We sell parts for radio-controlled models and small robots, and have them made under contract.
Customers keep asking for a strong, fast servo that fits the trays they own, so we need a standard-size coreless digital servo.

1. At 7.4 V: 1.35 N m at stall, and 750 degrees a second unloaded. Everyday work is 2 kg on a 20 mm arm.
2. Travel is 180 degrees, commanded by the usual 500 to 2500 µs pulse on a 6.0 to 7.4 V supply. It must never turn more than 105 degrees from centre, or it tears linkages.
3. Tray opening: 41 x 21 mm, with a lead notch 10 mm wide and 5 mm deep at the output end. Four 4.5 mm grommets sit on 49 x 10 mm. The output axis is 10 mm from the middle, toward the lead. Up to 29 mm may hang below the rail and 18 mm stand above it.
4. Our horns take a 25-tooth spline, 5.9 mm across and 4 mm long, and an M3 x 8 screw.
5. Lead: 300 mm, three cores, three-way plug at 2.54 mm pitch. A 20 N tug must not reach the connections.
6. Mass: 58 g at most, lead included.
7. Free play at the output: under 1 degree.
8. Rain and dust: IP54.
9. A linkage jammed for a minute must not burn it out.
10. Life: 500,000 swings.
11. Our repair desk must be able to change gears with a screwdriver, without soldering or pressing.
12. It appears in our white and red, the red proof against chipping, with a flat place on top for a 10.6 x 14.6 mm label.
13. We order 12,000 a year and aim at 35 US dollars each, ex works.
14. The maker is a small-gear and precision-turning shop. Assembly is by hand at benches, with hand presses; there is no automatic line.

The designer's answer:

## What stall does to a 20 mm body

Stall on a 20 mm arm puts 1.35 / 0.020 = 68 N sideways on the spline. Everyday work is 2 x 9.81 x 0.020 = 0.39 N m. Stall sizes the teeth and bearings; everyday work sizes the heat.

The 21 mm opening allows a body 20 mm wide, and so a motor can of 17 mm. I take a coreless motor 17 x 18 mm: 1.74 ohm, 4.1 mN m per ampere. With the bridge the circuit has 1.94 ohm, so 7.4 V drives 3.8 A and gives 15.6 mN m. At 124 to 1 and 70% efficiency that is 1.35 N m, with nothing to spare for the lead's resistance or a warm winding. Driving its train at an expected 15,700 rpm, it turns the output at 760 degrees a second.

## Choices that set the layout

| Question | Chosen | Rejected, and why |
|---|---|---|
| Motor | upright, away from the output | lying down: needs a right-angle first mesh, set by hand on each servo |
| Stages | four | three: with 2.67 in the last, the others need 6.8 each. A 12-tooth pinion of module 0.3 then drives a 24.5 mm wheel, in 17.3 mm of room |
| Second gear | on its own arbor above the motor | loose on the output: its hub has 2.6 mm free below the upper bearing, but wheel and pinion need 4.2 mm |
| Position sensor | potentiometer, rated for 1,000,000 cycles | magnetic encoder: dearer, for life nobody asks for. The price aim decides |
| Middle of the housing | extruded aluminium | nylon holds the motor's heat in; milling from solid cuts away the whole inside and costs too much |

## Four stages, and where titanium stops

The gear axes stand at x = 10, -1 and -10 mm, the motor at -9.4. The second arbor is therefore almost over the motor shaft. A tower on the gear deck covers the motor pinion and carries the arbor's lower bush, and the second wheel is hat-shaped to turn round that tower.

I carry the motor's torque forward with 8.5% lost in each mesh. Root stress is force / (face x module) x 3.2.

| Stage | Teeth | Module x face, mm | Force | Root stress |
|---|---|---|---|---|
| 1 | 12/44 | 0.3 x 1.4 | 8.7 N | 65 MPa |
| 2 | 13/47 | 0.3 x 2.2 | 27 N | 130 MPa |
| 3 | 10/35 | 0.4 x 2.0 | 87 N | 350 MPa |
| 4 | 12/32 | 0.5 x 3.9 | 185 N | 300 MPa |

Titanium would help the mass. Grade 2 yields at 275 MPa, so stages 3 and 4 are case-hardened steel. Stage 2 passes in bending, but its flank pressure, an estimated 680 MPa, is too much for titanium; it is bronze on tempered steel. The bronze takes 720 MPa, too close for an estimate: it has to be tested, and a harder first pinion fitted if it wears. Only the first wheel is titanium, driven by a brass pinion.

Wheels and pinions are cut apart and pressed together. The pinion's own teeth, turned down at the tips, key into the wheel.

## Holding the output straight

Two 6 x 10 x 3 ball bearings stand 8.7 mm apart. The lower sits in a skirt under the output wheel, on a hollow stub of the deck, and the potentiometer's shaft comes up through the stub. The tooth force, 185 / cos 20° = 197 N, and the 68 N at the horn combine at worst to about 180 N on the lower bearing and 170 N on the upper. Each is rated at 218 N static.

Only the lower outer ring is pressed. The other three rings slide, so neither assembly nor repair pushes through the balls.

A spring pin in the output wheel meets lugs in the cover 95 degrees either side of centre. At stall it presses with 1.35 / 0.0056 = 241 N on about 1.4 x 2 mm of nylon, or 86 MPa. Moist PA6-GF30 breaks near 110 MPa at room temperature and sooner when warm, and the running rotor's blow comes on top. Both must be worked out before release; if the lugs fall short, they need steel inserts. The controller holds its target within 90 degrees either side, whatever the pulse, so that in normal running the pin stays 5 degrees clear of the lugs.

## Heat when a linkage jams

Stall turns 3.8² x 1.74 = 25 W into heat in the winding. The motor lies in a bored aluminium seat with 0.05 mm round it. The controller cuts the drive to a fifth after 2 s above 2 A, or above 70 °C at the case. Everyday work draws 1.1 A and heats the winding by 2 W, so it stays under the 2 A limit. The winding's temperature after 2 s at 25 W, or a minute just under 2 A at 7 W, is still to be worked out.

## Closing the joints

A 0.8 mm cord lies in each case joint, squeezed to 0.62 mm. A ring on the output journal is squeezed by 0.09 mm. Small rings seal the four long screws, sealant the two top screws, and a rubber strain relief the lead.

## Pieces and how they are made

| Piece | Material | Process | What that asks of the shape |
|---|---|---|---|
| Gear cover | PA6-GF30, white | moulded, seats machined | 0.5° draft from a parting under the tabs; stock in the seats |
| Bottom cover | PA6-GF30, white | moulded | draft, 1 mm floor |
| Middle case | 6063-T6, anodised red | extruded, sawn, milled | one profile with seat, chamber and bosses |
| Gear deck | A380 | die cast, machined | 2° draft, 0.25 mm stock on the seats |
| Output gear; third wheel; second and third pinions | 16MnCr5 | turned, hobbed, case-hardened | bearing seats ground afterwards |
| Second wheel | 42CrMo4 | turned, hobbed | hollow open from below |
| First wheel | titanium grade 2 | turned, hobbed | flat, with a broached socket |
| First pinion, liner, tower bush | phosphor bronze | turned; pinion hobbed | bores sized after pressing |
| Motor pinion, pin bushes | brass | turned; pinion hobbed | lead-ins |
| Coupler | acetal | moulded | crush ribs take up tolerance |
| Gaskets, strain relief | NBR | compression moulded | parting kept off the gaskets' sealing lines |
| Board | FR4 | etched, placed, reflowed | notches for two long screws and the sensor's wires |

Motor, potentiometer, bearings, centre pin, stop pin, screws, O-rings and connectors are bought. At 12,000 a year the moulds and the casting die are worth having, and the gears stay in the shop's own trade.

## Wires

The board lies under the potentiometer, beside the motor. Four wires run to the motor, two for each pole, so a contact carries 1.9 A at stall against its 2 A rating, if the two share evenly; that has to be measured. Three run to the potentiometer. Both sets end in plugs. The lead is soldered on the bench. No wire crosses the moving joint.

## Assembly and repair

Motor and potentiometer are screwed under the deck, and the deck into the middle case. The first, second, output and third gears drop in one at a time, followed by the upper bearing, shaft ring and cover. The servo is then turned over for the board, bottom cover and long screws.

For a gear change, six screws release the cover and the gears lift out. The motor's pinion is pressed on its shaft, so it is replaced together with the motor, which has screws and a plug. A spare output gear comes with its bearing, pin and coupler fitted. The long screws also hold the bottom cover, so that comes loose as well, and the top screws need fresh sealant.

## Check against the brief

| Need | Verdict |
|---|---|
| 1. Torque and speed | to be tested: 1.35 N m and 760°/s worked, almost no margin, so a shortfall means a stronger motor; 2 kg draws 1.1 A |
| 2. Travel and signal | stops drawn at 95°, met only once their strength is worked out and tested; pulse response: to be tested |
| 3. Tray | met: 40.1 x 20.1 mm at the widest, relief 8 mm wide and 4 mm out, 25.6 mm below the rail, 15.8 mm above; 4.5 mm holes on 49 x 10 mm, output axis at 10 mm |
| 4. Horn | met: spline 4.2 mm long, 0.55 mm of it chamfered as a lead-in; M3 thread 7 mm deep |
| 5. Lead | length and plug met; 20 N tug to be tested: only squeezed rubber holds the cores, and if they slip they need a clamp |
| 6. Mass | missed: 65 to 70 g with the lead, because of steel gears and an aluminium deck; see the question below |
| 7. Play | to be tested: about 0.6° estimated, 0.24° of it in the teeth |
| 8. IP54 | to be tested |
| 9. Jam | to be tested |
| 10. Life | sensor rated at twice the need; gears and motor brushes to be tested |
| 11. Repair | met if spares come pressed together, the motor's pinion on a new motor; the bottom cover is freed too |
| 12. Colours, label | met: red anodised, with no paint to chip; 11 x 15 mm label seat |
| 13. Price | not costed, to be priced piece by piece before release; sensor and extruded case serve it |
| 14. Hand assembly | met for the final assembly: hand presses, screwdrivers and a soldering iron |

Question for the buyer, to be answered before release: may the servo weigh 70 g? If not, 7 to 12 g must come off the motor and gear train, probably at the cost of stall torque. The model doesn't have this reduction yet: it still has the heavier motor and gear train.

design.py (build123d, millimetres) builds the pieces and their assembly, and ends with product, the parts list, where each made piece names the folder of its shop programs. Its other words: bodies: what moves as one, the first standing still; joins: how the copies of a body hold; joints: a tree, each at 0 in the pose drawn; couples: gears, screws, belts and cables; cables: drawn only; order: each copy with the way it comes from, and how far; show: about six seconds of the product at work; yearly: how many are made in a year; spec: the ratings, loads, sizes and flows of such a product; drives: what moves each axis; tools: tool points with their payload; tolerances: datums, sizes and fits that matter, by piece. Part 1 of 2:

FILE: design.py
"""Standard-size coreless digital servo: 40 x 20 x 37, 25-tooth output, 1.35 N m at 7.4 V."""
from collections import namedtuple
from math import acos, atan2, cos, degrees, pi, radians, sin, tan

from build123d import *


# ---- Case. Heights of the cover, the deck and the gears count from the top face of the middle case.
LENGTH, WIDTH, HEIGHT, CORNER_R = 40, 20, 37, 1.5
BASE_H, CASE_H = 4.3, 16
CASE_TOP = BASE_H + CASE_H
DRAFT, WALL, LEAD_IN, INSIDE_R = 0.5, 1.2, 0.3, 0.35
OUTPUT_X = 10
LONG_X, LONG_Y = 17.4, 7.3  # the four long screws
TOP_X, TOP_Y = 4.1, 7.6  # the two top screws
CORNERS = [(sx * LONG_X, sy * LONG_Y) for sx in (1, -1) for sy in (1, -1)]
TOP_SPOTS = [(TOP_X, TOP_Y), (TOP_X, -TOP_Y)]
DECK_SPOTS = [(-1.6, 6.6), (-1.6, -6.6), (16.7, 0)]  # the three screws of the gear deck

# ---- Gear train: four spur stages, 20 degrees, pinions shifted out and wheels in
Gear = namedtuple("Gear", "module teeth shift backlash")
PRESSURE_ANGLE, ROOT_ROUND = 20, 0.3


def gear_pair(module, pinion, wheel, shift, backlash):
    return Gear(module, pinion, shift, backlash), Gear(module, wheel, -shift, backlash)


MOTOR_PINION, FIRST_WHEEL = gear_pair(0.3, 12, 44, 0.45, 0.02)
FIRST_PINION, SECOND_WHEEL = gear_pair(0.3, 13, 47, 0.55, 0.015)
SECOND_PINION, THIRD_WHEEL = gear_pair(0.4, 10, 35, 0.4, 0.01)
THIRD_PINION, OUTPUT_WHEEL = gear_pair(0.5, 12, 32, 0.35, 0.01)


def pitch_r(gear):
    return gear.module * gear.teeth / 2


def tip_r(gear):
    return pitch_r(gear) + gear.module * (1 + gear.shift)


def root_r(gear):
    return pitch_r(gear) - gear.module * (1.25 - gear.shift)


CENTRE_X = OUTPUT_X - pitch_r(OUTPUT_WHEEL) - pitch_r(THIRD_PINION)
SECOND_X = CENTRE_X - pitch_r(THIRD_WHEEL) - pitch_r(SECOND_PINION)
MOTOR_X = CENTRE_X - pitch_r(FIRST_WHEEL) - pitch_r(MOTOR_PINION)
FLOAT, GRIP = 0.05, 0.02  # end float, interference of a press fit
BRONZE_GRIP, BRONZE_BAND = 0.015, 0.004  # interference of the liner and the tower bush, and plus or minus on their outside
SHAVE = 0.06  # where a hardened gear is pressed on a softer one, it shaves the tips of the joint, which takes up what the quench has moved
PIN_D, PIN_BORE, CENTRE_PIN_L, BORE_LEAD = 2, 2.02, 15, 0.15
FIRST_Z, FIRST_FACE, FIRST_PINION_L = 1.2, 1.4, 4
HAT_Z, HAT_FACE, HAT_H, HAT_ROOF, HAT_D, HAT_BORE = 2.8, 2.2, 6.4, 1.5, 9.4, 7.8
THIRD_WHEEL_Z, THIRD_FACE = 9.55, 2
GEARS_TOP = 11.7
SECOND_PINION_Z = HAT_Z + HAT_H - HAT_ROOF
SECOND_PINION_L = GEARS_TOP - SECOND_PINION_Z
ARBOR_D, ARBOR_BELOW, ARBOR_ABOVE = 1.995, 2.8, 2  # the second pinion is cut on its arbor, which turns in two bushes
THIRD_Z = FIRST_Z + FIRST_PINION_L + FLOAT
THIRD_L, LINER_D = GEARS_TOP - THIRD_Z, 3  # the third pinion runs on a bronze liner
MOTOR_SHAFT_D, MOTOR_PINION_Z, MOTOR_PINION_L = 1.5, 0.9, 2.2
MOTOR_PINION_BORE = MOTOR_SHAFT_D - GRIP  # reamed H7, on a shaft of h6

# ---- Output gear, with the standard 25-tooth servo spline of 5.9 and its M3 horn thread
SPLINE_TEETH, SPLINE_D, SPLINE_ROOT_D, SPLINE_L, SPLINE_CHAMFER = 25, 5.9, 5.3, 4.2, 0.55
SPLINE_CREST, SPLINE_FLOOR = 0.25, 0.15  # shares of the pitch
NECK_D, NECK_L = 5.2, 0.5  # run-out of the spline
TIP_Z, HORN_SCREW_D, HORN_THREAD_L, HORN_DRILL_D, HORN_DRILL_L, HORN_MOUTH_D = 21.1, 3, 7, 2.5, 9, 3.4
OUTPUT_Z, SKIRT_D, SKIRT_H, OUTPUT_FACE, HUB_D, OUTPUT_FLOAT = 3.2, 12, 2.2, 3.9, 7, 0.1
WHEEL_TOP = OUTPUT_Z + SKIRT_H + OUTPUT_FACE
# Two MR106 bearings, 218 N static each; at stall, with a horn of 20, the lower takes 178 N and the upper 167 N.
# Only the lower outer ring is pressed (M6). The other three rings slide home, so that no force of assembly passes through balls.
Bearing = namedtuple("Bearing", "bore outside width")
BEARING, UPPER_Z, RING = Bearing(6, 10, 3), 11.9, 0.6
LOWER_SEAT_D, JOURNAL_D, STUB_D = BEARING.outside - GRIP / 4, BEARING.bore - GRIP / 4, BEARING.bore - GRIP / 2
RELIEF_H = 0.2  # shoulders touch one ring only
STOP_R, STOP_L, STOP_PROUD, STOP_WALL, STOP_SLIT, STOP_ANGLE, TRAVEL = 5.6, 5, 2.3, 0.4, 0.2, 95, 90
COUPLER_D, COUPLER_FLAT, COUPLER_R, COUPLER_H = 5, 1.8, 1.1, 2.2
CRUSH, CRUSH_D = 0.1, 0.6  # small ribs that give way, and so take up a moulding's tolerance
VESTIGE_ROOM, VESTIGE_ROOM_D, VESTIGE_ROOM_H = 0.8, 2, 1.2  # a notch in the pocket's flat clears the coupler's gate
VESTIGE_ROOM_X = COUPLER_FLAT + VESTIGE_ROOM - VESTIGE_ROOM_D / 2
COUPLER_Z = OUTPUT_Z + BEARING.width + RELIEF_H
BUSH_D, BUSH_L, BUSH_Z, BUSH_BORE = 3.6, 2.1, GEARS_TOP + 2 * FLOAT, 2.01
TOWER_BUSH_D, TOWER_BUSH_L, FLANGE_D, FLANGE_T = 3, 2.5, 4, 0.4

# ---- Gear cover
COVER_H = HEIGHT - CASE_TOP
SHOULDER_Z, SHOULDER_R = 13.7, 0.6
FIELD_Z, FIELD_END, FIELD_W, FIELD_CORNER, FIELD_SLOPE, FIELD_R = 14.9, -17, 17.2, 1.3, 12, 0.3
STEP_D, STEP_R = (16, 14.2, 12.1), 0.35
DOME_D, DOME_Z = 5.5, 15.8
PAD_END, PAD_H = -3.8, 0.4  # the raised pad that carries the label's seat
LABEL_X, LABEL_L, LABEL_W, LABEL_R, LABEL_DEPTH = -10.1, 11, 15, 1, 0.1
SHAFT_HOLE_D, TOP_SEAT_D, TOP_SEAT_Z = 6.2, 3.3, 13.6
# The tabs have the standard servo mount: four open holes of 4.5 on 49 x 10.
TAB_Z, TAB_T, TAB_SPAN, TAB_W, TAB_R, TAB_EDGE_R = 5.3, 2.6, 54.6, 18.8, 0.9, 0.3
MOUNT_L, MOUNT_W, MOUNT_D, MOUNT_SLOT = 49, 10, 4.5, 2.7
RIB_T, RIB_L, RIB_H, RIB_TOE = 1.3, 3.5, 2.9, 0.5
ROOM_L, ROOM_W, ROOM_R = 37.3, 17.3, 0.5
POST_R, PILOT_D, PILOT_TOP = 1.7, 1.7, 11.7  # corner posts for the long screws
BEARING_BOSS_D, BUSH_BOSS_D, SEAT_BOSS_D, LIP_T = 12.6, 5.8, 5.2, 0.8
BEARING_BOSS_Z = UPPER_Z + RELIEF_H  # the longest stop pin that ISO 8752 allows passes under this boss
REGISTER_X, REGISTER_Y, REGISTER_W, REGISTER_GRIP = 14, 3.8, 2, 0.03  # eight ribs that centre the cover on the deck's edge
LUG_W, LUG_L, LUG_R, LUG_NOSE, LUG_Z = 2.2, 4.5, 4.6, 0.5, WHEEL_TOP + LEAD_IN  # stop lugs

# ---- Gear deck: a die casting whose seats are machined
DECK_L, DECK_W, DECK_RIM, DECK_PLAY, RIM_GAP = 37.2, 17.2, 1.3, 0.05, 4.2
DECK_Z, FLOOR_Z, DECK_H = -0.8, 1, 2.2
CAST_STOCK, CAST_DRAFT, CAST_R = 0.25, 2, 0.5
PIN_BOSS_D, WHEEL_ROOM_R = 4, tip_r(FIRST_WHEEL) + 0.15
TOWER_D, TOWER_H, TOWER_ROOM_D, TOWER_ROOM_H, TOWER_POST_D = 7.4, 4.6, 4.8, 3.5, 5.4
TOWER_TOP = SECOND_PINION_Z - FLOAT - FLANGE_T
STUB_TOP, STUB_HOLE_D = OUTPUT_Z + BEARING.width - 2 * FLOAT, 3.3
POT_BOSS_D, SINK_D = 3.6, 3.2

# ---- Middle case
PANEL_L, PANEL_H, PANEL_R, PANEL_DEPTH = 28.2, 9.8, 0.6, 0.2
CHAMBER_X0, CHAMBER_X1, CHAMBER_W, WAIST_W = 0, 18.55, 16.9, 10
PORT_D, PORT_MOUTH, PORT_BOSS_D, TAP_BOSS_D, END_BOSS_D, DIE_R = 2.3, 1.6, 4.7, 3.8, 3.3, 0.4
CHANNEL_L, CHANNEL_W = 4.8, 5  # the corners beside the motor
SEAT_D, SEAT_STOCK = 17.1, 0.25
POCKET_GROW, POCKET_H, POCKET_R = 0.1, 6, 1.25  # recess for the board
TOP_THREAD_L, TOP_DRILL_D, TOP_DRILL_L = 5, 1.25, 6.5

# ---- Bottom cover
FLOOR_T, BASE_EDGE_R, NOTCH_R, NOTCH_H = 1, 0.7, 2.15, 1.4
TRAY_L, TRAY_W, BLOCK_R, LONG_HOLE_D, BASE_RELIEF_R = 35.4, 15.4, 3, 2.2, 1.4
BOARD_POST_D, BOARD_POST_X = 1.6, (TOP_X, 13.6)  # posts under the board

# ---- Seals
GASKET_D, GASKET_STRETCH, GROOVE_L, GROOVE_W, GROOVE_R, GROOVE_B, GROOVE_H = 0.8, 0.1, 39, 19, 1.3, 0.95, 0.62
SHAFT_CORD, SEAL_GROOVE_D = 0.8, 7.42  # the turning seal is squeezed 11% and fills 70% of its room
SEAL_LEAD_L, SEAL_LEAD_ANGLE = 0.5, 20  # the journal's lead-in for that ring (ISO 3601-2); tumbling rounds its edges
CORD, LONG_GLAND_D, LONG_GLAND_H = 0.5, 2.8, 0.7  # these rings seal on the long screws' shanks, squeezed 20%, inside a seat of 6.4 mm2

# ---- Bought units and screws
MOTOR_D, MOTOR_CAN_L, MOTOR_L, MOTOR_CAP_D, MOTOR_BOSS_D, MOTOR_BOSS_H = 17, 15, 18, 14.6, 6, 1
MOTOR_HOLES, MOTOR_HOLE_L = 11, 3
TAG_X, TAG_Y, TAG_L, TAG_W, TAG_T = 7.4, 2.5, 2.4, 1.2, 0.3
POT_SIDE, POT_H, POT_BUSH_D, POT_BUSH_H, POT_SHAFT_D, POT_FLAT = 9.5, 4.5, 4.4, 2.5, 3, 0.8
POT_EARS, POT_EAR_D, POT_EAR_T = 12.8, 3.2, 1
POT_LUG_Z, POT_LUG_PITCH, POT_LUG_L = -3.2, 2.5, 1.2
MOTOR_SPOTS = [(MOTOR_X, side * MOTOR_HOLES / 2) for side in (1, -1)]
POT_SPOTS = [(OUTPUT_X, side * POT_EARS / 2) for side in (1, -1)]
Screw = namedtuple("Screw", "d pitch length thread head_d head_h")
LONG_SCREW, TOP_SCREW = Screw(2, 0.6, 28, 10, 4, 1.3), Screw(1.6, 0.35, 18, 6, 2.8, 1.2)
SMALL_SCREW, DECK_SCREW = Screw(1.6, 0.35, 4, 4, 2.8, 1.1), Screw(1.6, 0.35, 5, 4.3, 3, 0.7)
SMALL_HOLE_D, TOP_HOLE_D = 1.8, 1.7
DECK_SCREW_Z = FLOOR_Z - (SINK_D - DECK_SCREW.head_d) / 2

# ---- Board, lead and strain relief
BOARD_T, BOARD_PLAY, BOARD_NOTCH_R = 1, 0.15, 1.4
BOARD_Z = BASE_H + POCKET_H - BOARD_T
WIRE_NOTCH_Y, WIRE_NOTCH_W, WIRE_NOTCH_L = -3.6, 4, 1
LEAD_PADS = [(13.7, y) for y in (-2.5, 0, 2.5)]  # signal, plus, ground
# Pico-EZmate sockets under the board, pitch 1.2: their plugs are pushed straight on, and the wires leave toward the motor.
Socket = namedtuple("Socket", "ways x y")
MOTOR_SOCKET, POT_SOCKET = Socket(4, 8, 3.2), Socket(3, 8, -3.9)
WAY_PITCH, SOCKET_BACK, SOCKET_FRONT, SOCKET_WALL, SOCKET_FLOOR, SOCKET_H, MATED_H = 1.2, 2, 2.5, 0.9, 0.3, 1.3, 1.55
WIRE_D, WIRE_Z = 0.7, BOARD_Z - (SOCKET_FLOOR + MATED_H) / 2
CORE_D, CABLE_NOTCH_W, CABLE_NOTCH_H = 1.2, 6, 2.8
LEAD_Z = BASE_H + CABLE_NOTCH_H / 2
RELIEF_W, RELIEF_FLANGE_T, RELIEF_COLLAR_H, RELIEF_TAIL_L, RELIEF_TAIL_SLOPE, SQUEEZE = 8, 1, 4.4, 3, 6, 0.3
RELIEF_TAIL_H, RELIEF_CORNER, RELIEF_BORE, RELIEF_WAIST = 3.5, 0.5, 1.1, 0.5
RELIEF_NECK_L = LENGTH / 2 - CHAMBER_X1 - POCKET_GROW
PLUG_L, PLUG_W, PLUG_T, PLUG_KEY, PLUG_PITCH = 14, 7.8, 2.6, 0.5, 2.54  # three-way receiver plug, 2.54 pitch

UP = (Align.CENTER, Align.CENTER, Align.MIN)
DOWN = (Align.CENTER, Align.CENTER, Align.MAX)


# ---- Sketches that several pieces share
def level(z):
    return Plane.XY.offset(z)


def polar(r, angle):
    return (r * cos(angle), r * sin(angle))


def toothed(gear, tip=None, bore=None, grip=0):
    """Involute outline with a tooth on +X and round roots; with bore, the roots end on that radius instead."""
    involute = lambda a: tan(a) - a
    alpha, step = radians(PRESSURE_ANGLE), 2 * pi / gear.teeth
    base, tip, root = pitch_r(gear) * cos(alpha), tip or tip_r(gear), bore or root_r(gear)
    at_base = (pi / 2 + 2 * gear.shift * tan(alpha)) / gear.teeth - (gear.backlash + grip) / (2 * pitch_r(gear)) + involute(alpha)
    start = bore or root + ROOT_ROUND * gear.module
    radii = [start + (tip - start) * (k / 6) ** 1.2 for k in range(7)]
    flank = [(r, at_base - involute(acos(min(base / r, 1)))) for r in radii]
    foot, crest = flank[0][1], flank[-1][1]
    with BuildSketch() as outline:
        with BuildLine():
            for a in (k * step for k in range(gear.teeth)):
                for side in (-1, 1):
                    Spline([polar(r, a + side * half) for r, half in flank])
                ThreePointArc(polar(tip, a - crest), polar(tip, a), polar(tip, a + crest))
                ThreePointArc(polar(start, a + foot), polar(root, a + step / 2), polar(start, a + step - foot))
        make_face()
    return outline.sketch


def spline_outline():
    """Straight-flanked serrations; their crests are left by the turned diameter."""
    step, crest, floor = 2 * pi / SPLINE_TEETH, SPLINE_D / 2 + GRIP, SPLINE_ROOT_D / 2
    tooth = [(floor, (SPLINE_FLOOR - 1) / 2), (crest, -SPLINE_CREST / 2), (crest, SPLINE_CREST / 2), (floor, (1 - SPLINE_FLOOR) / 2)]
    with BuildSketch() as outline:
        Polygon(*[polar(r, (k + share) * step) for k in range(SPLINE_TEETH) for r, share in tooth], align=None)
    return outline.sketch


def stub_r(pinion):
    """A pinion's teeth are turned down to this radius where they key into their wheel."""
    return round(pitch_r(pinion) + 0.3 * pinion.module, 1)


def socket_pilot_d(pinion):
    return round(2 * root_r(pinion) + 0.8 * pinion.module, 1)


def socket(pinion):
    grip = GRIP if pinion == FIRST_PINION else SHAVE
    return toothed(pinion, stub_r(pinion) - grip / 2, socket_pilot_d(pinion) / 2, GRIP)


def corner_cuts(r, spots=CORNERS):
    """The corners of the case outside a radius r round each long screw."""
    with BuildSketch() as cuts:
        for x, y in spots:
            reach = WIDTH / 2 - r
            with Locations((x + reach * x / abs(x), y + reach * y / abs(y))):
                RectangleRounded(WIDTH, WIDTH, r)
    return cuts.sketch


def field_outline(inset=0):
    """The raised field of the cover: square at the label's end, round about the output."""
    r = FIELD_W / 2 - inset
    with BuildSketch() as field:
        with Locations((FIELD_END + inset, 0)):
            Rectangle(OUTPUT_X - FIELD_END - inset, 2 * r, align=(Align.MIN, Align.CENTER))
        fillet(field.vertices().group_by(Axis.X)[0], FIELD_CORNER)
        with Locations((OUTPUT_X, 0)):
            Circle(r)
    return field.sketch


def d_shape(d, flat, corner_r=0):
    with BuildSketch() as shape:
        Circle(d / 2)
        with Locations((flat, 0)):
            Rectangle(d, d, align=(Align.MIN, Align.CENTER), mode=Mode.SUBTRACT)
        if corner_r:
            fillet(shape.vertices().group_by(Axis.X)[-1], corner_r)
    return shape.sketch


def sharp_corners(face):
    """The vertices of a face at which its outline kinks."""
    def kinks(vertex):
        spot = Vector(vertex)
        ways = [e.tangent_at(end) for e in face.edges() for end in (0, 1) if (e.position_at(end) - spot).length < 1e-5]
        return abs(ways[0].dot(ways[1])) < 0.99
    return [v for v in face.vertices() if kinks(v)]


def case_profile():
    """The extrusion: motor seat with boring stock and two corner channels, chamber, two open screw ports and three bosses to tap."""
    with BuildSketch() as void:
        with Locations((CHAMBER_X0, 0)):
            Rectangle(CHAMBER_X1 - CHAMBER_X0, CHAMBER_W, align=(Align.MIN, Align.CENTER))
            Rectangle(MOTOR_D / 2, WAIST_W)
        with Locations((MOTOR_X, 0)):
            Circle(SEAT_D / 2 - SEAT_STOCK)
        with Locations((CHANNEL_L / 2 - CHAMBER_X1, 0)), GridLocations(0, CHAMBER_W - CHANNEL_W, 1, 2):
            Rectangle(CHANNEL_L, CHANNEL_W)
        RectangleRounded(2 * CHAMBER_X1, CHAMBER_W, PORT_D / 2, mode=Mode.INTERSECT)
        with Locations(*TOP_SPOTS):
            Circle(TAP_BOSS_D / 2, mode=Mode.SUBTRACT)
        with Locations((DECK_SPOTS[2][0] + END_BOSS_D / 2, 0)):
            SlotCenterToCenter(END_BOSS_D, END_BOSS_D, mode=Mode.SUBTRACT)
        for x, y in CORNERS[:2]:
            with Locations(Location((x, y, 0), degrees(atan2(-y, OUTPUT_X - x)))):
                Circle(PORT_BOSS_D / 2, mode=Mode.SUBTRACT)
                Circle(PORT_D / 2)
                Rectangle(PORT_BOSS_D, PORT_MOUTH, align=(Align.MIN, Align.CENTER))
        fillet(sharp_corners(void.face()), DIE_R)
    with BuildSketch() as profile:
        RectangleRounded(LENGTH, WIDTH, CORNER_R)
        add(void.sketch, mode=Mode.SUBTRACT)
    return profile.sketch


def pocket_outline(inset=0):
    """The recess in the underside of the middle case, which takes the board."""
    grow = POCKET_GROW - inset
    with BuildSketch() as pocket:
        with Locations(((CHAMBER_X0 + CHAMBER_X1) / 2, 0)):
            RectangleRounded(CHAMBER_X1 - CHAMBER_X0 + 2 * grow, CHAMBER_W + 2 * grow, POCKET_R - inset)
    return pocket.sketch


def board_outline():
    with BuildSketch() as outline:
        add(pocket_outline(BOARD_PLAY))
        add(corner_cuts(BOARD_NOTCH_R, CORNERS[:2]), mode=Mode.SUBTRACT)
        with Locations((CHAMBER_X0, WIRE_NOTCH_Y)):
            RectangleRounded(2 * WIRE_NOTCH_L, WIRE_NOTCH_W, 0.8 * WIRE_NOTCH_L, mode=Mode.SUBTRACT)
    return outline.sketch


# ---- Made pieces
def make_gear_cover(stock=0):
    """stock: what the mould leaves in the seats of the bearing, the shaft ring and the bushes, which are sized in one holding."""
    step_h = (COVER_H - FIELD_Z) / len(STEP_D)
    swell = 2 * TAB_Z * tan(radians(DRAFT))  # the mould parts under the tabs
    with BuildPart() as tabs:
        with BuildSketch(level(TAB_Z)) as plan:
            Rectangle(TAB_SPAN, TAB_W)
            fillet(plan.vertices(), TAB_R)
            with GridLocations(MOUNT_L, MOUNT_W, 2, 2):
                Circle(MOUNT_D / 2, mode=Mode.SUBTRACT)
            with GridLocations(TAB_SPAN, MOUNT_W, 2, 2):
                Rectangle(TAB_SPAN - MOUNT_L, MOUNT_SLOT, mode=Mode.SUBTRACT)
            fillet(sharp_corners(plan.face()), TAB_EDGE_R + 0.1)
        extrude(amount=TAB_T)
        draft(tabs.faces().sort_by(Axis.Z)[1:-1], level(TAB_Z), 2 * DRAFT)
        fillet(tabs.edges().group_by(Axis.Z)[-1], TAB_EDGE_R)
    with BuildPart() as ribs:
        with BuildSketch(Plane.XZ):
            root, toe, foot = LENGTH / 2 - LEAD_IN, LENGTH / 2 + RIB_L, TAB_Z + TAB_T
            Polygon((root, foot), (toe, foot), (toe - LEAD_IN, foot + RIB_TOE), (root, foot + RIB_H), align=None)
        extrude(amount=RIB_T / 2, both=True)
        fillet(ribs.edges().filter_by(Plane.XZ).filter_by(lambda e: e.center().X > root + 0.1 and e.center().Z > foot + 0.1), TAB_EDGE_R)
        mirror(about=Plane.YZ)
    with BuildPart() as room:
        with BuildSketch():
            RectangleRounded(ROOM_L, ROOM_W, ROOM_R)
        extrude(amount=SHOULDER_Z - WALL, taper=DRAFT)
        fillet(room.edges().group_by(Axis.Z)[-1], INSIDE_R)
        with BuildSketch(level(SHOULDER_Z - WALL)):
            add(field_outline(WALL))
        extrude(amount=FIELD_Z - SHOULDER_Z, taper=FIELD_SLOPE)
        fillet(room.edges().group_by(Axis.Z)[-1], INSIDE_R)
        # Corner posts for the long screws, and the ribs that grip the deck's edge
        for face in corner_cuts(POST_R).faces():
            extrude(face.moved(Location((0, 0, DECK_H + 2 * FLOAT))), amount=FIELD_Z, dir=(0, 0, 1), taper=-DRAFT, mode=Mode.SUBTRACT)
        inset = (GROOVE_H - DECK_Z) * tan(radians(CAST_DRAFT)) + REGISTER_GRIP
        with BuildSketch(level(GROOVE_H)):
            with GridLocations(2 * REGISTER_X, DECK_W - 2 * inset + REGISTER_W, 2, 2):
                Rectangle(REGISTER_W, REGISTER_W)
            with GridLocations(DECK_L - 2 * inset + REGISTER_W, 2 * REGISTER_Y, 2, 2):
                Rectangle(REGISTER_W, REGISTER_W)
        for face in room.pending_faces[:]:
            extrude(face, amount=FIELD_Z, taper=-CAST_DRAFT, mode=Mode.SUBTRACT)
        # Bosses of the top screws; braced against them, the lugs in whose hollow ends the output gear's pin stops
        with BuildSketch(level(LUG_Z)) as lugs:
            with Locations((TOP_X, TOP_Y + POST_R)):
                SlotOverall(4 * POST_R, 2 * POST_R, rotation=90)
            with Locations(Location((OUTPUT_X, 0, 0), STOP_ANGLE)):
                with Locations((LUG_R, LUG_NOSE)):
                    Rectangle(LUG_W, LUG_L, align=(Align.MIN, Align.MIN))
                    Rectangle(WIDTH / 2 - LUG_R, WALL, align=(Align.MIN, Align.MIN))
                with Locations((STOP_R, 0)):
                    Circle(PIN_D / 2 + GRIP, mode=Mode.SUBTRACT)
            for x, r in ((CENTRE_X, tip_r(THIRD_WHEEL) + LEAD_IN), (OUTPUT_X, BEARING.outside / 2 + RELIEF_H / 2)):
                with Locations((x, 0)):
                    Circle(r, mode=Mode.SUBTRACT)
            mirror(about=Plane.XZ)
        for face in lugs.sketch.faces():
            extrude(face, amount=FIELD_Z - LUG_Z, dir=(0, 0, 1), mode=Mode.SUBTRACT)
        # Bosses of the upper bearing, the two bushes and the top screws' seats
        with Locations((OUTPUT_X, 0, BEARING_BOSS_Z)):
            Cylinder(BEARING_BOSS_D / 2, BEARING.width, align=UP, mode=Mode.SUBTRACT)
        with Locations((CENTRE_X, 0, UPPER_Z + FLOAT), (SECOND_X, 0, UPPER_Z + FLOAT)):
            Cylinder(BUSH_BOSS_D / 2, BEARING.width, align=UP, mode=Mode.SUBTRACT)
        with Locations(*[(x, y, UPPER_Z + FLOAT) for x, y in TOP_SPOTS]):
            Cylinder(SEAT_BOSS_D / 2, BEARING.width, align=UP, mode=Mode.SUBTRACT)
    with BuildPart() as field:
        with BuildSketch(level(SHOULDER_Z)):
            add(field_outline())
        extrude(amount=FIELD_Z + PAD_H - SHOULDER_Z, taper=FIELD_SLOPE)
        # It steps down from the label's pad toward the output
        with BuildSketch(Plane.XZ) as step:
            top, brink = FIELD_Z + PAD_H, PAD_END - PAD_H
            Polygon((FIELD_END, top), (brink, top), (PAD_END, FIELD_Z), (LENGTH, FIELD_Z), (LENGTH, COVER_H), (FIELD_END, COVER_H), align=None)
            fillet(step.vertices().sort_by(Axis.X)[2:4], FIELD_R)
        extrude(amount=WIDTH, both=True, mode=Mode.SUBTRACT)
        flanks = field.faces().filter_by(lambda f: 0 < f.normal_at().Z < 0.5)
        fillet(flanks.edges().filter_by(lambda e: e.bounding_box().min.Z > FIELD_Z - 0.01), FIELD_R)
    with BuildPart() as cover:
        with BuildSketch(level(TAB_Z)) as widest:
            RectangleRounded(LENGTH + swell, WIDTH + swell, CORNER_R)
        extrude(amount=SHOULDER_Z - TAB_Z, taper=DRAFT)
        extrude(widest.sketch, amount=-TAB_Z, taper=DRAFT)
        fillet(cover.edges().group_by(Axis.Z)[-1], SHOULDER_R)
        add(field.part)
        fillet(cover.faces().filter_by(Plane.XY).filter_by_position(Axis.Z, SHOULDER_Z - 0.01, SHOULDER_Z + 0.01)[0].inner_wires()[0].edges(), FIELD_R)
        # Three steps round the output, and the boss over the centre pin
        for k, d in enumerate(STEP_D):
            with Locations((OUTPUT_X, 0, FIELD_Z + k * step_h)):
                Cylinder(d / 2, step_h, align=UP)
            fillet(cover.edges().group_by(Axis.Z)[-1], STEP_R)
        with Locations((CENTRE_X, 0, FIELD_Z)):
            Cylinder(DOME_D / 2, DOME_Z - FIELD_Z, align=UP)
        fillet(cover.edges().filter_by_position(Axis.Z, DOME_Z - 0.01, DOME_Z + 0.01).filter_by(lambda e: e.center().X < TOP_X - 2), STEP_R)
        with BuildSketch(level(FIELD_Z + PAD_H)):
            with Locations((LABEL_X, 0)):
                RectangleRounded(LABEL_L, LABEL_W, LABEL_R)
        extrude(amount=-LABEL_DEPTH, mode=Mode.SUBTRACT)
        add(tabs.part)
        roots = cover.edges().filter_by(Axis.Y).filter_by_position(Axis.Z, TAB_Z + TAB_T - 0.01, TAB_Z + TAB_T + 0.01)
        fillet(roots.filter_by(lambda e: abs(abs(e.center().X) - LENGTH / 2) < LEAD_IN), TAB_EDGE_R)
        add(ribs.part)
        add(room.part, mode=Mode.SUBTRACT)
        # Rebate for the upper gasket
        with BuildSketch():
            RectangleRounded(GROOVE_L, GROOVE_W, GROOVE_R)
        extrude(amount=GROOVE_H, mode=Mode.SUBTRACT)
        # Seats of the bearing, the shaft ring and the bushes, each with a lead-in
        with BuildSketch(Plane.XZ.shift_origin((OUTPUT_X, 0, 0))):
            seat, seal, shoulder, lip = BEARING.outside / 2, SEAL_GROOVE_D / 2, UPPER_Z + BEARING.width + OUTPUT_FLOAT, COVER_H - LIP_T
            Polygon((0, BEARING_BOSS_Z), (seat + RELIEF_H, BEARING_BOSS_Z), (seat - stock, BEARING_BOSS_Z + RELIEF_H + stock), (seat - stock, shoulder),
                    (seal + RELIEF_H, shoulder), (seal - stock, shoulder + RELIEF_H + stock), (seal - stock, lip),
                    (SHAFT_HOLE_D / 2, lip), (SHAFT_HOLE_D / 2, COVER_H), (0, COVER_H), align=None)
        revolve(axis=Axis((OUTPUT_X, 0, 0), (0, 0, 1)), mode=Mode.SUBTRACT)
        with Locations((CENTRE_X, 0, BUSH_Z), (SECOND_X, 0, BUSH_Z)):
            Cylinder(BUSH_D / 2 - GRIP - stock, BUSH_L, align=UP, mode=Mode.SUBTRACT)
            Cone(BUSH_D / 2 + LEAD_IN, BUSH_D / 2 - LEAD_IN, 2 * LEAD_IN, align=UP, mode=Mode.SUBTRACT)
        with Locations((CENTRE_X, 0, BUSH_Z)):
            Cylinder(LONG_HOLE_D / 2, DECK_Z + CENTRE_PIN_L + LEAD_IN - BUSH_Z, align=UP, mode=Mode.SUBTRACT)
        # Screw holes
        with Locations(*[(x, y, DECK_H) for x, y in CORNERS]):
            Cone(PILOT_D / 2 + FLOAT, PILOT_D / 2 - FLOAT, PILOT_TOP - DECK_H, align=UP, mode=Mode.SUBTRACT)
        with Locations(*[(x, y, TOP_SEAT_Z) for x, y in TOP_SPOTS]):
            Cylinder(TOP_SEAT_D / 2, COVER_H - TOP_SEAT_Z, align=UP, mode=Mode.SUBTRACT)
            Cylinder(TOP_HOLE_D / 2, TOP_SEAT_Z - LUG_Z, align=DOWN, mode=Mode.SUBTRACT)
    return cover.part


def motor_core():
    """The room of the motor's boss and pinion under the deck's tower."""
    with BuildPart() as core:
        with Locations((MOTOR_X, 0, DECK_Z - CAST_STOCK)):
            Cone(MOTOR_BOSS_D / 2 - CAST_STOCK, TOWER_ROOM_D / 2, TOWER_ROOM_H - DECK_Z + CAST_STOCK, align=UP)
        fillet(core.edges().group_by(Axis.Z)[-1], CAST_R)
    return core.part


def deck_casting():
    """With stock on the underside, on the stub, on the tower's flank and on the three thrust faces."""
    foot, lean = DECK_Z - CAST_STOCK, tan(radians(CAST_DRAFT))
    with BuildPart() as tower:
        with Locations((SECOND_X, 0, FLOOR_Z)):
            Cone(TOWER_D / 2, TOWER_D / 2 - (TOWER_H - FLOOR_Z) * lean, TOWER_H - FLOOR_Z, align=UP)
        with Locations((SECOND_X, 0, TOWER_H)):
            Cone(TOWER_POST_D / 2, TOWER_POST_D / 2 - CAST_STOCK, TOWER_TOP + CAST_STOCK - TOWER_H, align=UP)
        with Locations((CENTRE_X, 0, FLOOR_Z)):
            Cone(WHEEL_ROOM_R - 2 * CAST_STOCK, WHEEL_ROOM_R - CAST_STOCK / 2, TOWER_TOP + CAST_STOCK - FLOOR_Z, align=UP, mode=Mode.SUBTRACT)
    with BuildPart() as casting:
        with BuildSketch(level(foot)) as plan:
            Rectangle(DECK_L + 2 * CAST_STOCK * lean, DECK_W + 2 * CAST_STOCK * lean)
            add(corner_cuts(PORT_D / 2), mode=Mode.SUBTRACT)
            with Locations((TOP_X, 0)), GridLocations(0, 2 * TOP_Y + PORT_D, 1, 2):
                SlotCenterToCenter(PORT_D, LONG_HOLE_D, rotation=90, mode=Mode.SUBTRACT)
            fillet(sharp_corners(plan.face()), CAST_R)
        extrude(amount=DECK_H - foot, taper=CAST_DRAFT)
        # Cored from above to a rim, which swells for the potentiometer's screws and is open at the deck's own
        with BuildSketch(level(FLOOR_Z)) as pocket:
            Rectangle(DECK_L - 2 * DECK_RIM, DECK_W - 2 * DECK_RIM)
            add(corner_cuts(PORT_D / 2 + DECK_RIM), mode=Mode.SUBTRACT)
            with Locations(*TOP_SPOTS):
                Circle(LONG_HOLE_D / 2 + DECK_RIM - CAST_STOCK, mode=Mode.SUBTRACT)
            with Locations((OUTPUT_X, 0)), GridLocations(0, POT_EARS + POT_BOSS_D, 1, 2):
                SlotCenterToCenter(POT_BOSS_D, POT_BOSS_D, rotation=90, mode=Mode.SUBTRACT)
            with Locations((DECK_SPOTS[0][0], 0)):
                Rectangle(RIM_GAP, WIDTH)
            Rectangle(LENGTH / 2, RIM_GAP, align=(Align.MIN, Align.CENTER))
            fillet(sharp_corners(pocket.face()), CAST_R)
        extrude(amount=DECK_H - FLOOR_Z, taper=-2 * CAST_DRAFT, mode=Mode.SUBTRACT)
        add(tower.part)
        with Locations((CENTRE_X, 0, FLOOR_Z)):
            Cone(PIN_BOSS_D / 2 + LEAD_IN, PIN_BOSS_D / 2, FIRST_Z - FLOAT + CAST_STOCK - FLOOR_Z, align=UP)
        # Collar and stub of the lower bearing
        with BuildSketch(Plane.XZ.shift_origin((OUTPUT_X, 0, 0))):
            stub, collar = STUB_D / 2 + CAST_STOCK, BEARING.bore / 2 + RING
            Polygon((0, FLOOR_Z), (collar + CAST_R, FLOOR_Z), (collar + CAST_R / 2, FLOOR_Z + CAST_R / 2), (collar, OUTPUT_Z + CAST_STOCK),
                    (stub + CAST_STOCK / 2, OUTPUT_Z + CAST_STOCK), (stub, STUB_TOP - CAST_STOCK - LEAD_IN), (STUB_D / 2 - LEAD_IN, STUB_TOP),
                    (0, STUB_TOP), align=None)
        revolve(axis=Axis((OUTPUT_X, 0, 0), (0, 0, 1)))
        # Cored from below: the motor pinion's room, open toward the first wheel, and the way of the potentiometer's shaft
        add(motor_core(), mode=Mode.SUBTRACT)
        with Locations((OUTPUT_X, 0, foot)):
            Cone(POT_BUSH_D / 2 - CAST_STOCK / 2, STUB_HOLE_D / 2, STUB_TOP - foot, align=UP, mode=Mode.SUBTRACT)
    return casting.part


def make_gear_deck():
    with BuildPart() as deck:
        add(deck_casting())
        # Underside: faced, with the pilots of motor and potentiometer and the latter's threads
        with Locations((0, 0, DECK_Z)):
            Box(LENGTH, WIDTH, 2 * CAST_STOCK, align=DOWN, mode=Mode.SUBTRACT)
        with Locations((MOTOR_X, 0, DECK_Z)):
            Cylinder(MOTOR_BOSS_D / 2, MOTOR_BOSS_H + 2 * FLOAT, align=UP, mode=Mode.SUBTRACT)
        with Locations((OUTPUT_X, 0, DECK_Z)):
            Cylinder(POT_BUSH_D / 2, POT_BUSH_H + 2 * FLOAT, align=UP, mode=Mode.SUBTRACT)
        with Locations(*[(x, y, DECK_Z) for x, y in POT_SPOTS]):
            Cylinder(SMALL_SCREW.d / 2, DECK_H - DECK_Z, align=UP, mode=Mode.SUBTRACT)
        # Top: the three gear axes and their thrust faces, and the room in which the first wheel drops past the tower
        with BuildSketch(level(OUTPUT_Z)):
            with Locations((OUTPUT_X, 0)):
                Circle(SKIRT_D / 2)
                Circle(STUB_D / 2, mode=Mode.SUBTRACT)
        extrude(amount=BEARING.width, mode=Mode.SUBTRACT)
        with BuildSketch(level(FLOOR_Z)):
            with Locations((CENTRE_X, 0)):
                Circle(WHEEL_ROOM_R)
            with Locations((SECOND_X, 0)):
                Circle(HAT_D / 2, mode=Mode.INTERSECT)
        extrude(amount=TOWER_TOP, mode=Mode.SUBTRACT)
        with Locations((CENTRE_X, 0, FIRST_Z - FLOAT), (SECOND_X, 0, TOWER_TOP)):
            Cylinder(TOWER_D / 2, 2 * CAST_STOCK, align=UP, mode=Mode.SUBTRACT)
        for x, top, d in ((CENTRE_X, FIRST_Z - FLOAT, PIN_D), (SECOND_X, TOWER_TOP, TOWER_BUSH_D)):
            with Locations((x, 0, top)):
                Cylinder(d / 2, TOWER_TOP - FLOOR_Z - MOTOR_PINION_L, align=DOWN, mode=Mode.SUBTRACT)
                Cone(d / 2, d / 2 + BORE_LEAD, BORE_LEAD, align=DOWN, mode=Mode.SUBTRACT)
        with Locations(*[(x, y, FLOOR_Z) for x, y in MOTOR_SPOTS + DECK_SPOTS]):
            Cylinder(SMALL_HOLE_D / 2, FLOOR_Z - DECK_Z, align=DOWN, mode=Mode.SUBTRACT)
        with Locations(*[(x, y, FLOOR_Z) for x, y in DECK_SPOTS]):
            Cone(SMALL_HOLE_D / 2, SINK_D / 2, (SINK_D - SMALL_HOLE_D) / 2, align=DOWN, mode=Mode.SUBTRACT)
    return deck.part


def make_middle_case():
    with BuildPart() as case:
        extrude(case_profile(), amount=CASE_H)
        with Locations((MOTOR_X, 0, 0)):
            Cylinder(SEAT_D / 2, CASE_H, align=UP, mode=Mode.SUBTRACT)
        # Above, the recess that takes the deck; below, that of the board and the strain relief's notch
        with BuildSketch(level(CASE_H)):
            RectangleRounded(DECK_L + 2 * DECK_PLAY, DECK_W + 2 * DECK_PLAY, POCKET_R)
        extrude(amount=DECK_Z, mode=Mode.SUBTRACT)
        extrude(pocket_outline(), amount=POCKET_H, mode=Mode.SUBTRACT)
        with Locations((LENGTH / 2, 0, 0)):
            Box(4 * RELIEF_NECK_L, CABLE_NOTCH_W, CABLE_NOTCH_H, align=UP, mode=Mode.SUBTRACT)
        for face in (Plane.XZ.offset(WIDTH / 2), Plane.XZ.offset(PANEL_DEPTH - WIDTH / 2)):
            with BuildSketch(face):
                with Locations((0, CASE_H / 2)):
                    RectangleRounded(PANEL_L, PANEL_H, PANEL_R)
            extrude(amount=-PANEL_DEPTH, mode=Mode.SUBTRACT)
        with Locations(*[(x, y, CASE_H + DECK_Z) for x, y in TOP_SPOTS + DECK_SPOTS]):
            Cylinder(TOP_SCREW.d / 2, TOP_THREAD_L, align=DOWN, mode=Mode.SUBTRACT)
            Cylinder(TOP_DRILL_D / 2, TOP_DRILL_L, align=DOWN, mode=Mode.SUBTRACT)
    return case.part


def make_bottom_cover():
    with BuildPart() as tray:
        with BuildSketch(level(BASE_H)):
            RectangleRounded(LENGTH, WIDTH, CORNER_R)
        extrude(amount=-BASE_H, taper=2 * DRAFT)
        fillet(tray.edges().group_by(Axis.Z)[0], BASE_EDGE_R)
        extrude(corner_cuts(NOTCH_R), amount=NOTCH_H, mode=Mode.SUBTRACT)
        # Groove for the lower gasket, opened round the screws
        with BuildSketch(level(BASE_H)):
            RectangleRounded(GROOVE_L, GROOVE_W, GROOVE_R)
            with BuildSketch(mode=Mode.SUBTRACT):
                Rectangle(GROOVE_L - 2 * GROOVE_B, GROOVE_W - 2 * GROOVE_B)
                add(corner_cuts(BASE_RELIEF_R), mode=Mode.SUBTRACT)
        extrude(amount=-GROOVE_H, mode=Mode.SUBTRACT)
        with BuildSketch(level(BASE_H)) as hollow:
            Rectangle(TRAY_L, TRAY_W)
            with Locations(*CORNERS):
                Circle(BLOCK_R, mode=Mode.SUBTRACT)
            fillet(sharp_corners(hollow.face()), 1.2 * INSIDE_R)
        extrude(amount=FLOOR_T - BASE_H, taper=DRAFT, mode=Mode.SUBTRACT)
        fillet(tray.edges().filter_by_position(Axis.Z, FLOOR_T - 0.01, FLOOR_T + 0.01), INSIDE_R)
        # Posts that enter the middle case and carry the board on their pips
        spots = [(x, side * (CHAMBER_W - BOARD_POST_D) / 2) for x in BOARD_POST_X for side in (1, -1)]
        with Locations(*[(x, y, FLOOR_T) for x, y in spots]):
            Cone(BOARD_POST_D / 2 + FLOAT, BOARD_POST_D / 2 - 2 * FLOAT, BOARD_Z - FLOOR_T - 2 * CRUSH, align=UP)
        with Locations(*[(x, y, BOARD_Z) for x, y in spots]):
            Cone(CRUSH_D / 2, CRUSH_D / 4, 2 * CRUSH, align=DOWN)
        with Locations(*[(x, y, NOTCH_H) for x, y in CORNERS]):
            Cylinder(LONG_HOLE_D / 2, BASE_H, align=UP, mode=Mode.SUBTRACT)
            Cylinder(LONG_GLAND_D / 2, LONG_GLAND_H, align=UP, mode=Mode.SUBTRACT)
    return tray.part


def output_contour(stock=0):
    """Radius and height of the outside, from the wheel's underside to the spline's end; stock is left on the journal for grinding."""
    wheel, journal, hub_top, tip = tip_r(OUTPUT_WHEEL), JOURNAL_D / 2 + stock, UPPER_Z - OUTPUT_Z, TIP_Z - OUTPUT_Z
    return [(wheel, SKIRT_H), (wheel, SKIRT_H + OUTPUT_FACE), (HUB_D / 2, SKIRT_H + OUTPUT_FACE), (HUB_D / 2, hub_top), (journal, hub_top),
            (journal, tip - SPLINE_L - NECK_L), (SPLINE_D / 2, tip - SPLINE_L),
            (SPLINE_D / 2, tip - SPLINE_CHAMFER), (SPLINE_D / 2 - SPLINE_CHAMFER, tip)]


def seal_lead_in():
    """Radius and height of the two ends of the cone on the journal's end, from the neck down."""
    neck = TIP_Z - OUTPUT_Z - SPLINE_L - NECK_L
    return [(JOURNAL_D / 2 - SEAL_LEAD_L * tan(radians(SEAL_LEAD_ANGLE)), neck), (JOURNAL_D / 2, neck - SEAL_LEAD_L)]


def make_output_gear():
    """A skirt under the wheel holds the lower bearing, mostly below the mesh."""
    tip, seat, relief = TIP_Z - OUTPUT_Z, LOWER_SEAT_D / 2, BEARING.outside / 2 - RING
    with BuildPart() as gear:
        with BuildSketch(Plane.XZ):
            Polygon((0, BEARING.width + RELIEF_H), (relief, BEARING.width + RELIEF_H), (relief, BEARING.width), (seat, BEARING.width),
                    (seat, LEAD_IN), (seat + LEAD_IN, 0), (SKIRT_D / 2, 0), (SKIRT_D / 2, SKIRT_H), *output_contour(), (HORN_MOUTH_D / 2, tip),
                    (HORN_SCREW_D / 2, tip - (HORN_MOUTH_D - HORN_SCREW_D) / 2), (HORN_SCREW_D / 2, tip - HORN_THREAD_L),
                    (HORN_DRILL_D / 2, tip - HORN_THREAD_L), (HORN_DRILL_D / 2, tip - HORN_DRILL_L), (0, tip - HORN_DRILL_L), align=None)
        revolve(axis=Axis.Z)
        with BuildSketch(level(SKIRT_H)):
            Circle(WIDTH / 2)
            add(toothed(OUTPUT_WHEEL, tip=tip_r(OUTPUT_WHEEL) + FLOAT), mode=Mode.SUBTRACT)
        extrude(amount=OUTPUT_FACE, mode=Mode.SUBTRACT)
        with BuildSketch(level(tip)):
            Circle(HUB_D / 2)
            add(spline_outline(), mode=Mode.SUBTRACT)
        extrude(amount=-SPLINE_L, mode=Mode.SUBTRACT)
        with BuildSketch(level(tip - SPLINE_L)):
            Circle(HUB_D / 2)
            Circle(NECK_D / 2, mode=Mode.SUBTRACT)
        extrude(amount=-NECK_L, mode=Mode.SUBTRACT)
        with BuildSketch(Plane.XZ):
            mouth, foot = seal_lead_in()
            Polygon(mouth, foot, (HUB_D / 2, foot[1]), (HUB_D / 2, mouth[1]), align=None)
        revolve(axis=Axis.Z, mode=Mode.SUBTRACT)
        with BuildSketch(level(COUPLER_Z - OUTPUT_Z)):
            add(d_shape(COUPLER_D, COUPLER_FLAT, COUPLER_R))
        extrude(amount=COUPLER_H, mode=Mode.SUBTRACT)
        with Locations((VESTIGE_ROOM_X, 0, COUPLER_Z - OUTPUT_Z)):
            Cylinder(VESTIGE_ROOM_D / 2, VESTIGE_ROOM_H, align=UP, mode=Mode.SUBTRACT)
        with Locations((STOP_R, 0, SKIRT_H + OUTPUT_FACE)):
            Cylinder(PIN_D / 2, STOP_L - STOP_PROUD, align=DOWN, mode=Mode.SUBTRACT)
    return gear.part


def led_in_bore(d, length):
    """The room of a bore from z = 0 up, with a lead-in at its lower mouth."""
    with BuildPart() as bore:
        Cylinder(d / 2, length, align=UP)
        Cone(d / 2 + BORE_LEAD, d / 2, BORE_LEAD, align=UP)
    return bore.part


def plain_wheel(wheel, pinion, face):
    with BuildPart() as gear:
        with BuildSketch():
            add(toothed(wheel))
            add(socket(pinion), mode=Mode.SUBTRACT)
        extrude(amount=face)
    return gear.part


def stub_pinion(pinion, length, stub_from, stub_to):
    with BuildPart() as gear:
        extrude(toothed(pinion), amount=length)
        with BuildSketch(level(stub_from)):
            Circle(HAT_D / 2)
            Circle(stub_r(pinion), mode=Mode.SUBTRACT)
        extrude(amount=stub_to - stub_from, mode=Mode.SUBTRACT)
    return gear.part


def make_first_wheel():
    return plain_wheel(FIRST_WHEEL, FIRST_PINION, FIRST_FACE)


def make_first_pinion():
    with BuildPart() as pinion:
        add(stub_pinion(FIRST_PINION, FIRST_PINION_L, 0, FIRST_FACE))
        add(led_in_bore(PIN_BORE, FIRST_PINION_L), mode=Mode.SUBTRACT)
    return pinion.part


def make_second_wheel():
    """Hat-shaped: its crown covers the deck's tower."""
    with BuildPart() as hat:
        extrude(toothed(SECOND_WHEEL), amount=HAT_FACE)
        Cylinder(HAT_D / 2, HAT_H, align=UP)
        chamfer(hat.edges().group_by(Axis.Z)[-1], LEAD_IN)
        Cylinder(HAT_BORE / 2, HAT_H - HAT_ROOF, align=UP, mode=Mode.SUBTRACT)
        extrude(socket(SECOND_PINION), amount=HAT_H, mode=Mode.SUBTRACT)
    return hat.part


def make_second_pinion():
    with BuildPart() as pinion:
        with Locations((0, 0, -ARBOR_BELOW)):
            add(dowel(ARBOR_BELOW + SECOND_PINION_L + ARBOR_ABOVE, ARBOR_D))
        add(stub_pinion(SECOND_PINION, SECOND_PINION_L, 0, HAT_ROOF))
    return pinion.part


def make_third_wheel():
    return plain_wheel(THIRD_WHEEL, THIRD_PINION, THIRD_FACE)


def make_third_pinion():
    with BuildPart() as pinion:
        add(stub_pinion(THIRD_PINION, THIRD_L, THIRD_WHEEL_Z - THIRD_Z, THIRD_L))
        Cylinder(LINER_D / 2, THIRD_L, align=UP, mode=Mode.SUBTRACT)
    return pinion.part


def plain_bush(outside, bore, length):
    """Its upper end leads into the seat, and the pin enters at the lower."""
    with BuildPart() as bush:
        Cylinder(outside / 2, length, align=UP)
        chamfer(bush.edges().group_by(Axis.Z)[-1], RELIEF_H)
        add(led_in_bore(bore, length), mode=Mode.SUBTRACT)
    return bush.part


def make_pinion_liner():
    return plain_bush(LINER_D + BRONZE_GRIP, PIN_BORE, THIRD_L)


def make_motor_pinion():
    with BuildPart() as pinion:
        extrude(toothed(MOTOR_PINION), amount=MOTOR_PINION_L)
        add(led_in_bore(MOTOR_PINION_BORE, MOTOR_PINION_L), mode=Mode.SUBTRACT)
    return pinion.part


def make_pin_bush():
    return plain_bush(BUSH_D, BUSH_BORE, BUSH_L)


def make_tower_bush():
    """It stands on its flange, and is turned over to go into the tower."""
    with BuildPart() as bush:
        Cylinder(FLANGE_D / 2, FLANGE_T, align=UP)
        Cylinder((TOWER_BUSH_D + BRONZE_GRIP) / 2, FLANGE_T + TOWER_BUSH_L, align=UP)
        chamfer(bush.edges().group_by(Axis.Z)[-1], RELIEF_H)
        add(led_in_bore(BUSH_BORE, FLANGE_T + TOWER_BUSH_L), mode=Mode.SUBTRACT)
    return bush.part


def make_coupler():
    with BuildPart() as coupler:
        with BuildSketch():
            add(d_shape(COUPLER_D + 2 * GRIP, COUPLER_FLAT + GRIP, COUPLER_R + GRIP))
        extrude(amount=COUPLER_H)
        chamfer(coupler.edges().group_by(Axis.Z)[-1], RELIEF_H)
        # Two ribs bear on the flat of the potentiometer's shaft, so that it has no play
        with BuildSketch():
            add(d_shape(POT_SHAFT_D, POT_FLAT + CRUSH))
            with Locations((POT_FLAT - CRUSH + CRUSH_D / 2, 0)), GridLocations(0, POT_SHAFT_D / 2, 1, 2):
                Circle(CRUSH_D / 2, mode=Mode.SUBTRACT)
        extrude(amount=COUPLER_H, mode=Mode.SUBTRACT)
        # A funnel leads the shaft in
        with BuildSketch():
            add(d_shape(POT_SHAFT_D + 2 * LEAD_IN, POT_FLAT + LEAD_IN))
        extrude(amount=COUPLER_H / 3, taper=30, mode=Mode.SUBTRACT)
    return coupler.part


def lead_passage():
    """It follows the three cores of the flat lead."""
    with BuildSketch() as passage:
        Rectangle(2 * CORE_D, RELIEF_WAIST)
        with GridLocations(CORE_D, 0, 3, 1):
            Circle(RELIEF_BORE / 2)
    return passage.sketch


def make_strain_relief():
    """Its origin lies on the lead's middle, in the case's end face."""
    with BuildPart() as relief:
        # Its neck is squeezed in the notch, and lies flush with the case's end, where the gasket seals on it
        with Locations((0, 0, -CABLE_NOTCH_H / 2)):
            Box(RELIEF_NECK_L, CABLE_NOTCH_W + SQUEEZE, CABLE_NOTCH_H + SQUEEZE, align=(Align.MAX, Align.CENTER, Align.MIN))
        with Locations((-RELIEF_NECK_L, 0, -CABLE_NOTCH_H / 2)):
            Box(RELIEF_FLANGE_T, RELIEF_W, (CABLE_NOTCH_H + RELIEF_COLLAR_H) / 2, align=(Align.MAX, Align.CENTER, Align.MIN))
        chamfer(relief.edges().filter_by(Axis.X).filter_by(lambda e: abs(e.center().Y) > RELIEF_W / 2 - 0.01), INSIDE_R)
        with BuildSketch(Plane.YZ):
            RectangleRounded(RELIEF_W, RELIEF_COLLAR_H, RELIEF_CORNER)
        extrude(amount=RELIEF_FLANGE_T)
        with BuildSketch(Plane.YZ.offset(RELIEF_FLANGE_T)):
            RectangleRounded(CABLE_NOTCH_W, RELIEF_TAIL_H, CORE_D)
        extrude(amount=RELIEF_TAIL_L, taper=RELIEF_TAIL_SLOPE)
        with BuildSketch(Plane.YZ):
            add(lead_passage())
        extrude(amount=WIDTH / 2, both=True, mode=Mode.SUBTRACT)
    return relief.part


def make_case_gasket():
    """A round cord, moulded a little short: it clings round the deck, or round the inner wall of the bottom cover's groove."""
    short = 2 * GROOVE_B - GASKET_D + GASKET_STRETCH
    with BuildPart() as gasket:
        with BuildSketch(mode=Mode.PRIVATE) as way:
            RectangleRounded(GROOVE_L - short, GROOVE_W - short, GROOVE_R - GROOVE_B / 2)
        path = way.sketch.wire()
        with BuildSketch(Plane(path @ 0, z_dir=path % 0)):
            Circle(GASKET_D / 2)
        sweep(path=path)
    return gasket.part

def make_board():
    with BuildPart() as board:
        extrude(board_outline(), amount=BOARD_T)
    return board.part


# ---- Bought pieces
def make_motor():
    with BuildPart() as motor:
        Cylinder(MOTOR_D / 2, MOTOR_CAN_L, align=DOWN)
        chamfer(motor.edges().filter_by(GeomType.CIRCLE), LEAD_IN)
        Cylinder(MOTOR_CAP_D / 2, MOTOR_L, align=DOWN)
        Cylinder(MOTOR_BOSS_D / 2, MOTOR_BOSS_H, align=UP)
        with Locations((TAG_X, 0, -MOTOR_L)), GridLocations(0, 2 * TAG_Y, 1, 2):
            Box(TAG_L, TAG_W, TAG_T, align=UP)
        with GridLocations(0, MOTOR_HOLES, 1, 2):
            Cylinder(SMALL_SCREW.d / 2, MOTOR_HOLE_L, align=DOWN, mode=Mode.SUBTRACT)
        with Locations((0, 0, -MOTOR_L)):
            Cylinder((MOTOR_SHAFT_D + FLOAT) / 2, 2 * MOTOR_L, align=UP, mode=Mode.SUBTRACT)
    return motor.part


def make_motor_rotor():
    """Its shaft reaches the back of the motor, where an anvil backs it while the pinion is pressed on flush."""
    with BuildPart() as rotor:
        with Locations((0, 0, RELIEF_H - MOTOR_L)):
            add(dowel(MOTOR_L - RELIEF_H - DECK_Z + MOTOR_PINION_Z + MOTOR_PINION_L, MOTOR_SHAFT_D))
    return rotor.part


def make_potentiometer():
    """Its bush is the pilot, and its metal flange has two ears to screw it down by."""
    with BuildPart() as pot:
        with BuildSketch():
            RectangleRounded(POT_SIDE, POT_SIDE, CORNER_R)
        extrude(amount=-POT_H)
        with BuildSketch():
            SlotCenterToCenter(POT_EARS, POT_EAR_D, rotation=90)
            with GridLocations(0, POT_EARS, 1, 2):
                Circle(TOP_HOLE_D / 2, mode=Mode.SUBTRACT)
        extrude(amount=-POT_EAR_T)
        Cylinder((POT_BUSH_D - GRIP) / 2, POT_BUSH_H, align=UP)
        chamfer(pot.edges().group_by(Axis.Z)[-1], LEAD_IN)
        with Locations((-POT_SIDE / 2, 0, POT_LUG_Z)), GridLocations(0, POT_LUG_PITCH, 1, 3):
            Box(POT_LUG_L, TAG_W, TAG_T, align=(Align.MAX, Align.CENTER, Align.CENTER))
        with Locations((0, 0, -POT_H / 2)):
            Cylinder((POT_SHAFT_D + FLOAT) / 2, 2 * POT_H, align=UP, mode=Mode.SUBTRACT)
    return pot.part


def make_potentiometer_shaft():
    flat_from = OUTPUT_Z + BEARING.width - DECK_Z
    with BuildPart() as shaft:
        with Locations((0, 0, FLOAT - POT_H / 2)):
            Cylinder(POT_SHAFT_D / 2, flat_from + POT_H / 2 - FLOAT, align=UP)
        with BuildSketch(level(flat_from)):
            add(d_shape(POT_SHAFT_D, POT_FLAT))
        extrude(amount=COUPLER_H)
        chamfer(shaft.edges().group_by(Axis.Z)[-1], LEAD_IN)
    return shaft.part


def plug_outline(ways, grow=0):
    """Seen from the board; its two keys lie toward the wires, so that it fits one way only."""
    with BuildSketch() as outline:
        with Locations((-SOCKET_FRONT, 0)):
            Rectangle(SOCKET_FRONT + SOCKET_BACK - SOCKET_WALL + grow, ways * WAY_PITCH + 2 * grow, align=(Align.MIN, Align.CENTER))
        with Locations((SOCKET_WALL - SOCKET_FRONT, 0)):
            Rectangle(SOCKET_WALL + 2 * grow, ways * WAY_PITCH + SOCKET_WALL + 2 * grow)
    return outline.sketch


def board_socket(ways):
    with BuildPart() as socket:
        with Locations((-SOCKET_FRONT, 0, 0)):
            Box(SOCKET_FRONT + SOCKET_BACK, ways * WAY_PITCH + 2 * SOCKET_WALL, SOCKET_H, align=(Align.MIN, Align.CENTER, Align.MAX))
        with BuildSketch(level(-SOCKET_FLOOR)):
            add(plug_outline(ways))
        extrude(amount=-SOCKET_H, mode=Mode.SUBTRACT)
    return socket.part


def board_plug(ways):
    with BuildPart() as plug:
        with BuildSketch(level(-SOCKET_FLOOR)):
            add(plug_outline(ways, GRIP / 2))
        extrude(amount=SOCKET_FLOOR - MATED_H)
    return plug.part


def ring(bore, outside, width):
    with BuildPart() as part:
        Cylinder(outside / 2, width, align=UP)
        Cylinder(bore / 2, width, align=UP, mode=Mode.SUBTRACT)
    return part.part


def inner_ring(bearing):
    return ring(bearing.bore, bearing.bore + 2 * RING, bearing.width)


def outer_ring(bearing):
    return ring(bearing.bore + 2 * RING + 2 * FLOAT, bearing.outside, bearing.width)


def dowel(length, d=PIN_D):
    with BuildPart() as pin:
        Cylinder(d / 2, length, align=UP)
        chamfer(pin.edges().filter_by(GeomType.CIRCLE), RELIEF_H)
    return pin.part


def make_stop_pin():
    """Sprung into its hole, with the slit toward the output's axis."""
    with BuildPart() as pin:
        add(dowel(STOP_L, PIN_D + GRIP))
        Cylinder(PIN_D / 2 - STOP_WALL, STOP_L, align=UP, mode=Mode.SUBTRACT)
        Box(PIN_D, STOP_SLIT, STOP_L, align=(Align.MAX, Align.CENTER, Align.MIN), mode=Mode.SUBTRACT)
    return pin.part


def cross_recess(screw):
    """From the top of the head, at z = 0, down."""
    wing, depth = 0.6 * screw.d, 0.8 * screw.head_h
    with BuildPart() as recess:
        for plane in (Plane.XZ, Plane.YZ):
            with BuildSketch(plane):
                Polygon((-wing, 0), (-wing / 4, -depth), (wing / 4, -depth), (wing, 0), align=None)
            extrude(amount=0.15 * screw.d, both=True)
    return recess.part


def pan_screw(screw):
    with BuildPart() as part:
        Cylinder(screw.head_d / 2, screw.head_h, align=UP)
        fillet(part.edges().group_by(Axis.Z)[-1], 0.55 * screw.head_h)
        Cylinder(screw.d / 2, screw.length, align=DOWN)
        chamfer(part.edges().group_by(Axis.Z)[0], RELIEF_H)
        add(cross_recess(screw).moved(Location((0, 0, screw.head_h))), mode=Mode.SUBTRACT)
    return part.part


def countersunk_screw(screw):
    with BuildPart() as part:
        Cone(screw.d / 2, screw.head_d / 2, screw.head_h, align=DOWN)
        Cylinder(screw.d / 2, screw.length, align=DOWN)
        chamfer(part.edges().group_by(Axis.Z)[0], RELIEF_H)
        add(cross_recess(screw), mode=Mode.SUBTRACT)
    return part.part


def o_ring(bore, cord):
    with BuildPart() as part:
        Torus((bore + cord) / 2, cord / 2)
    return part.part


def make_plug():
    """Its origin is the middle of the face where the lead enters."""
    with BuildPart() as plug:
        Box(PLUG_L, PLUG_W, PLUG_T, align=(Align.MIN, Align.CENTER, Align.CENTER))
        chamfer(plug.edges().filter_by(Axis.X).group_by(Axis.Z)[-1], PLUG_KEY)
        with Locations((PLUG_L, 0, 0)), GridLocations(0, PLUG_PITCH, 1, 3):
            Box(PLUG_L, 1, 1, mode=Mode.SUBTRACT)
    return plug.part


def meshing(gear, turn, mate, toward):
    """The angle at which mate, lying in direction toward from gear, falls into its teeth."""
    phase = (toward - turn) * gear.teeth / 360
    return (toward + 180 - (0.5 - phase) * 360 / mate.teeth) % (360 / mate.teeth)


THIRD_TURN = meshing(OUTPUT_WHEEL, 0, THIRD_PINION, 180)
SECOND_TURN = meshing(THIRD_WHEEL, THIRD_TURN, SECOND_PINION, 180)
FIRST_TURN = meshing(SECOND_WHEEL, SECOND_TURN, FIRST_PINION, 0)
MOTOR_TURN = meshing(FIRST_WHEEL, FIRST_TURN, MOTOR_PINION, 180)


def on_deck(x, z, turn=0, y=0):
    return Location((x, y, CASE_TOP + z), turn)
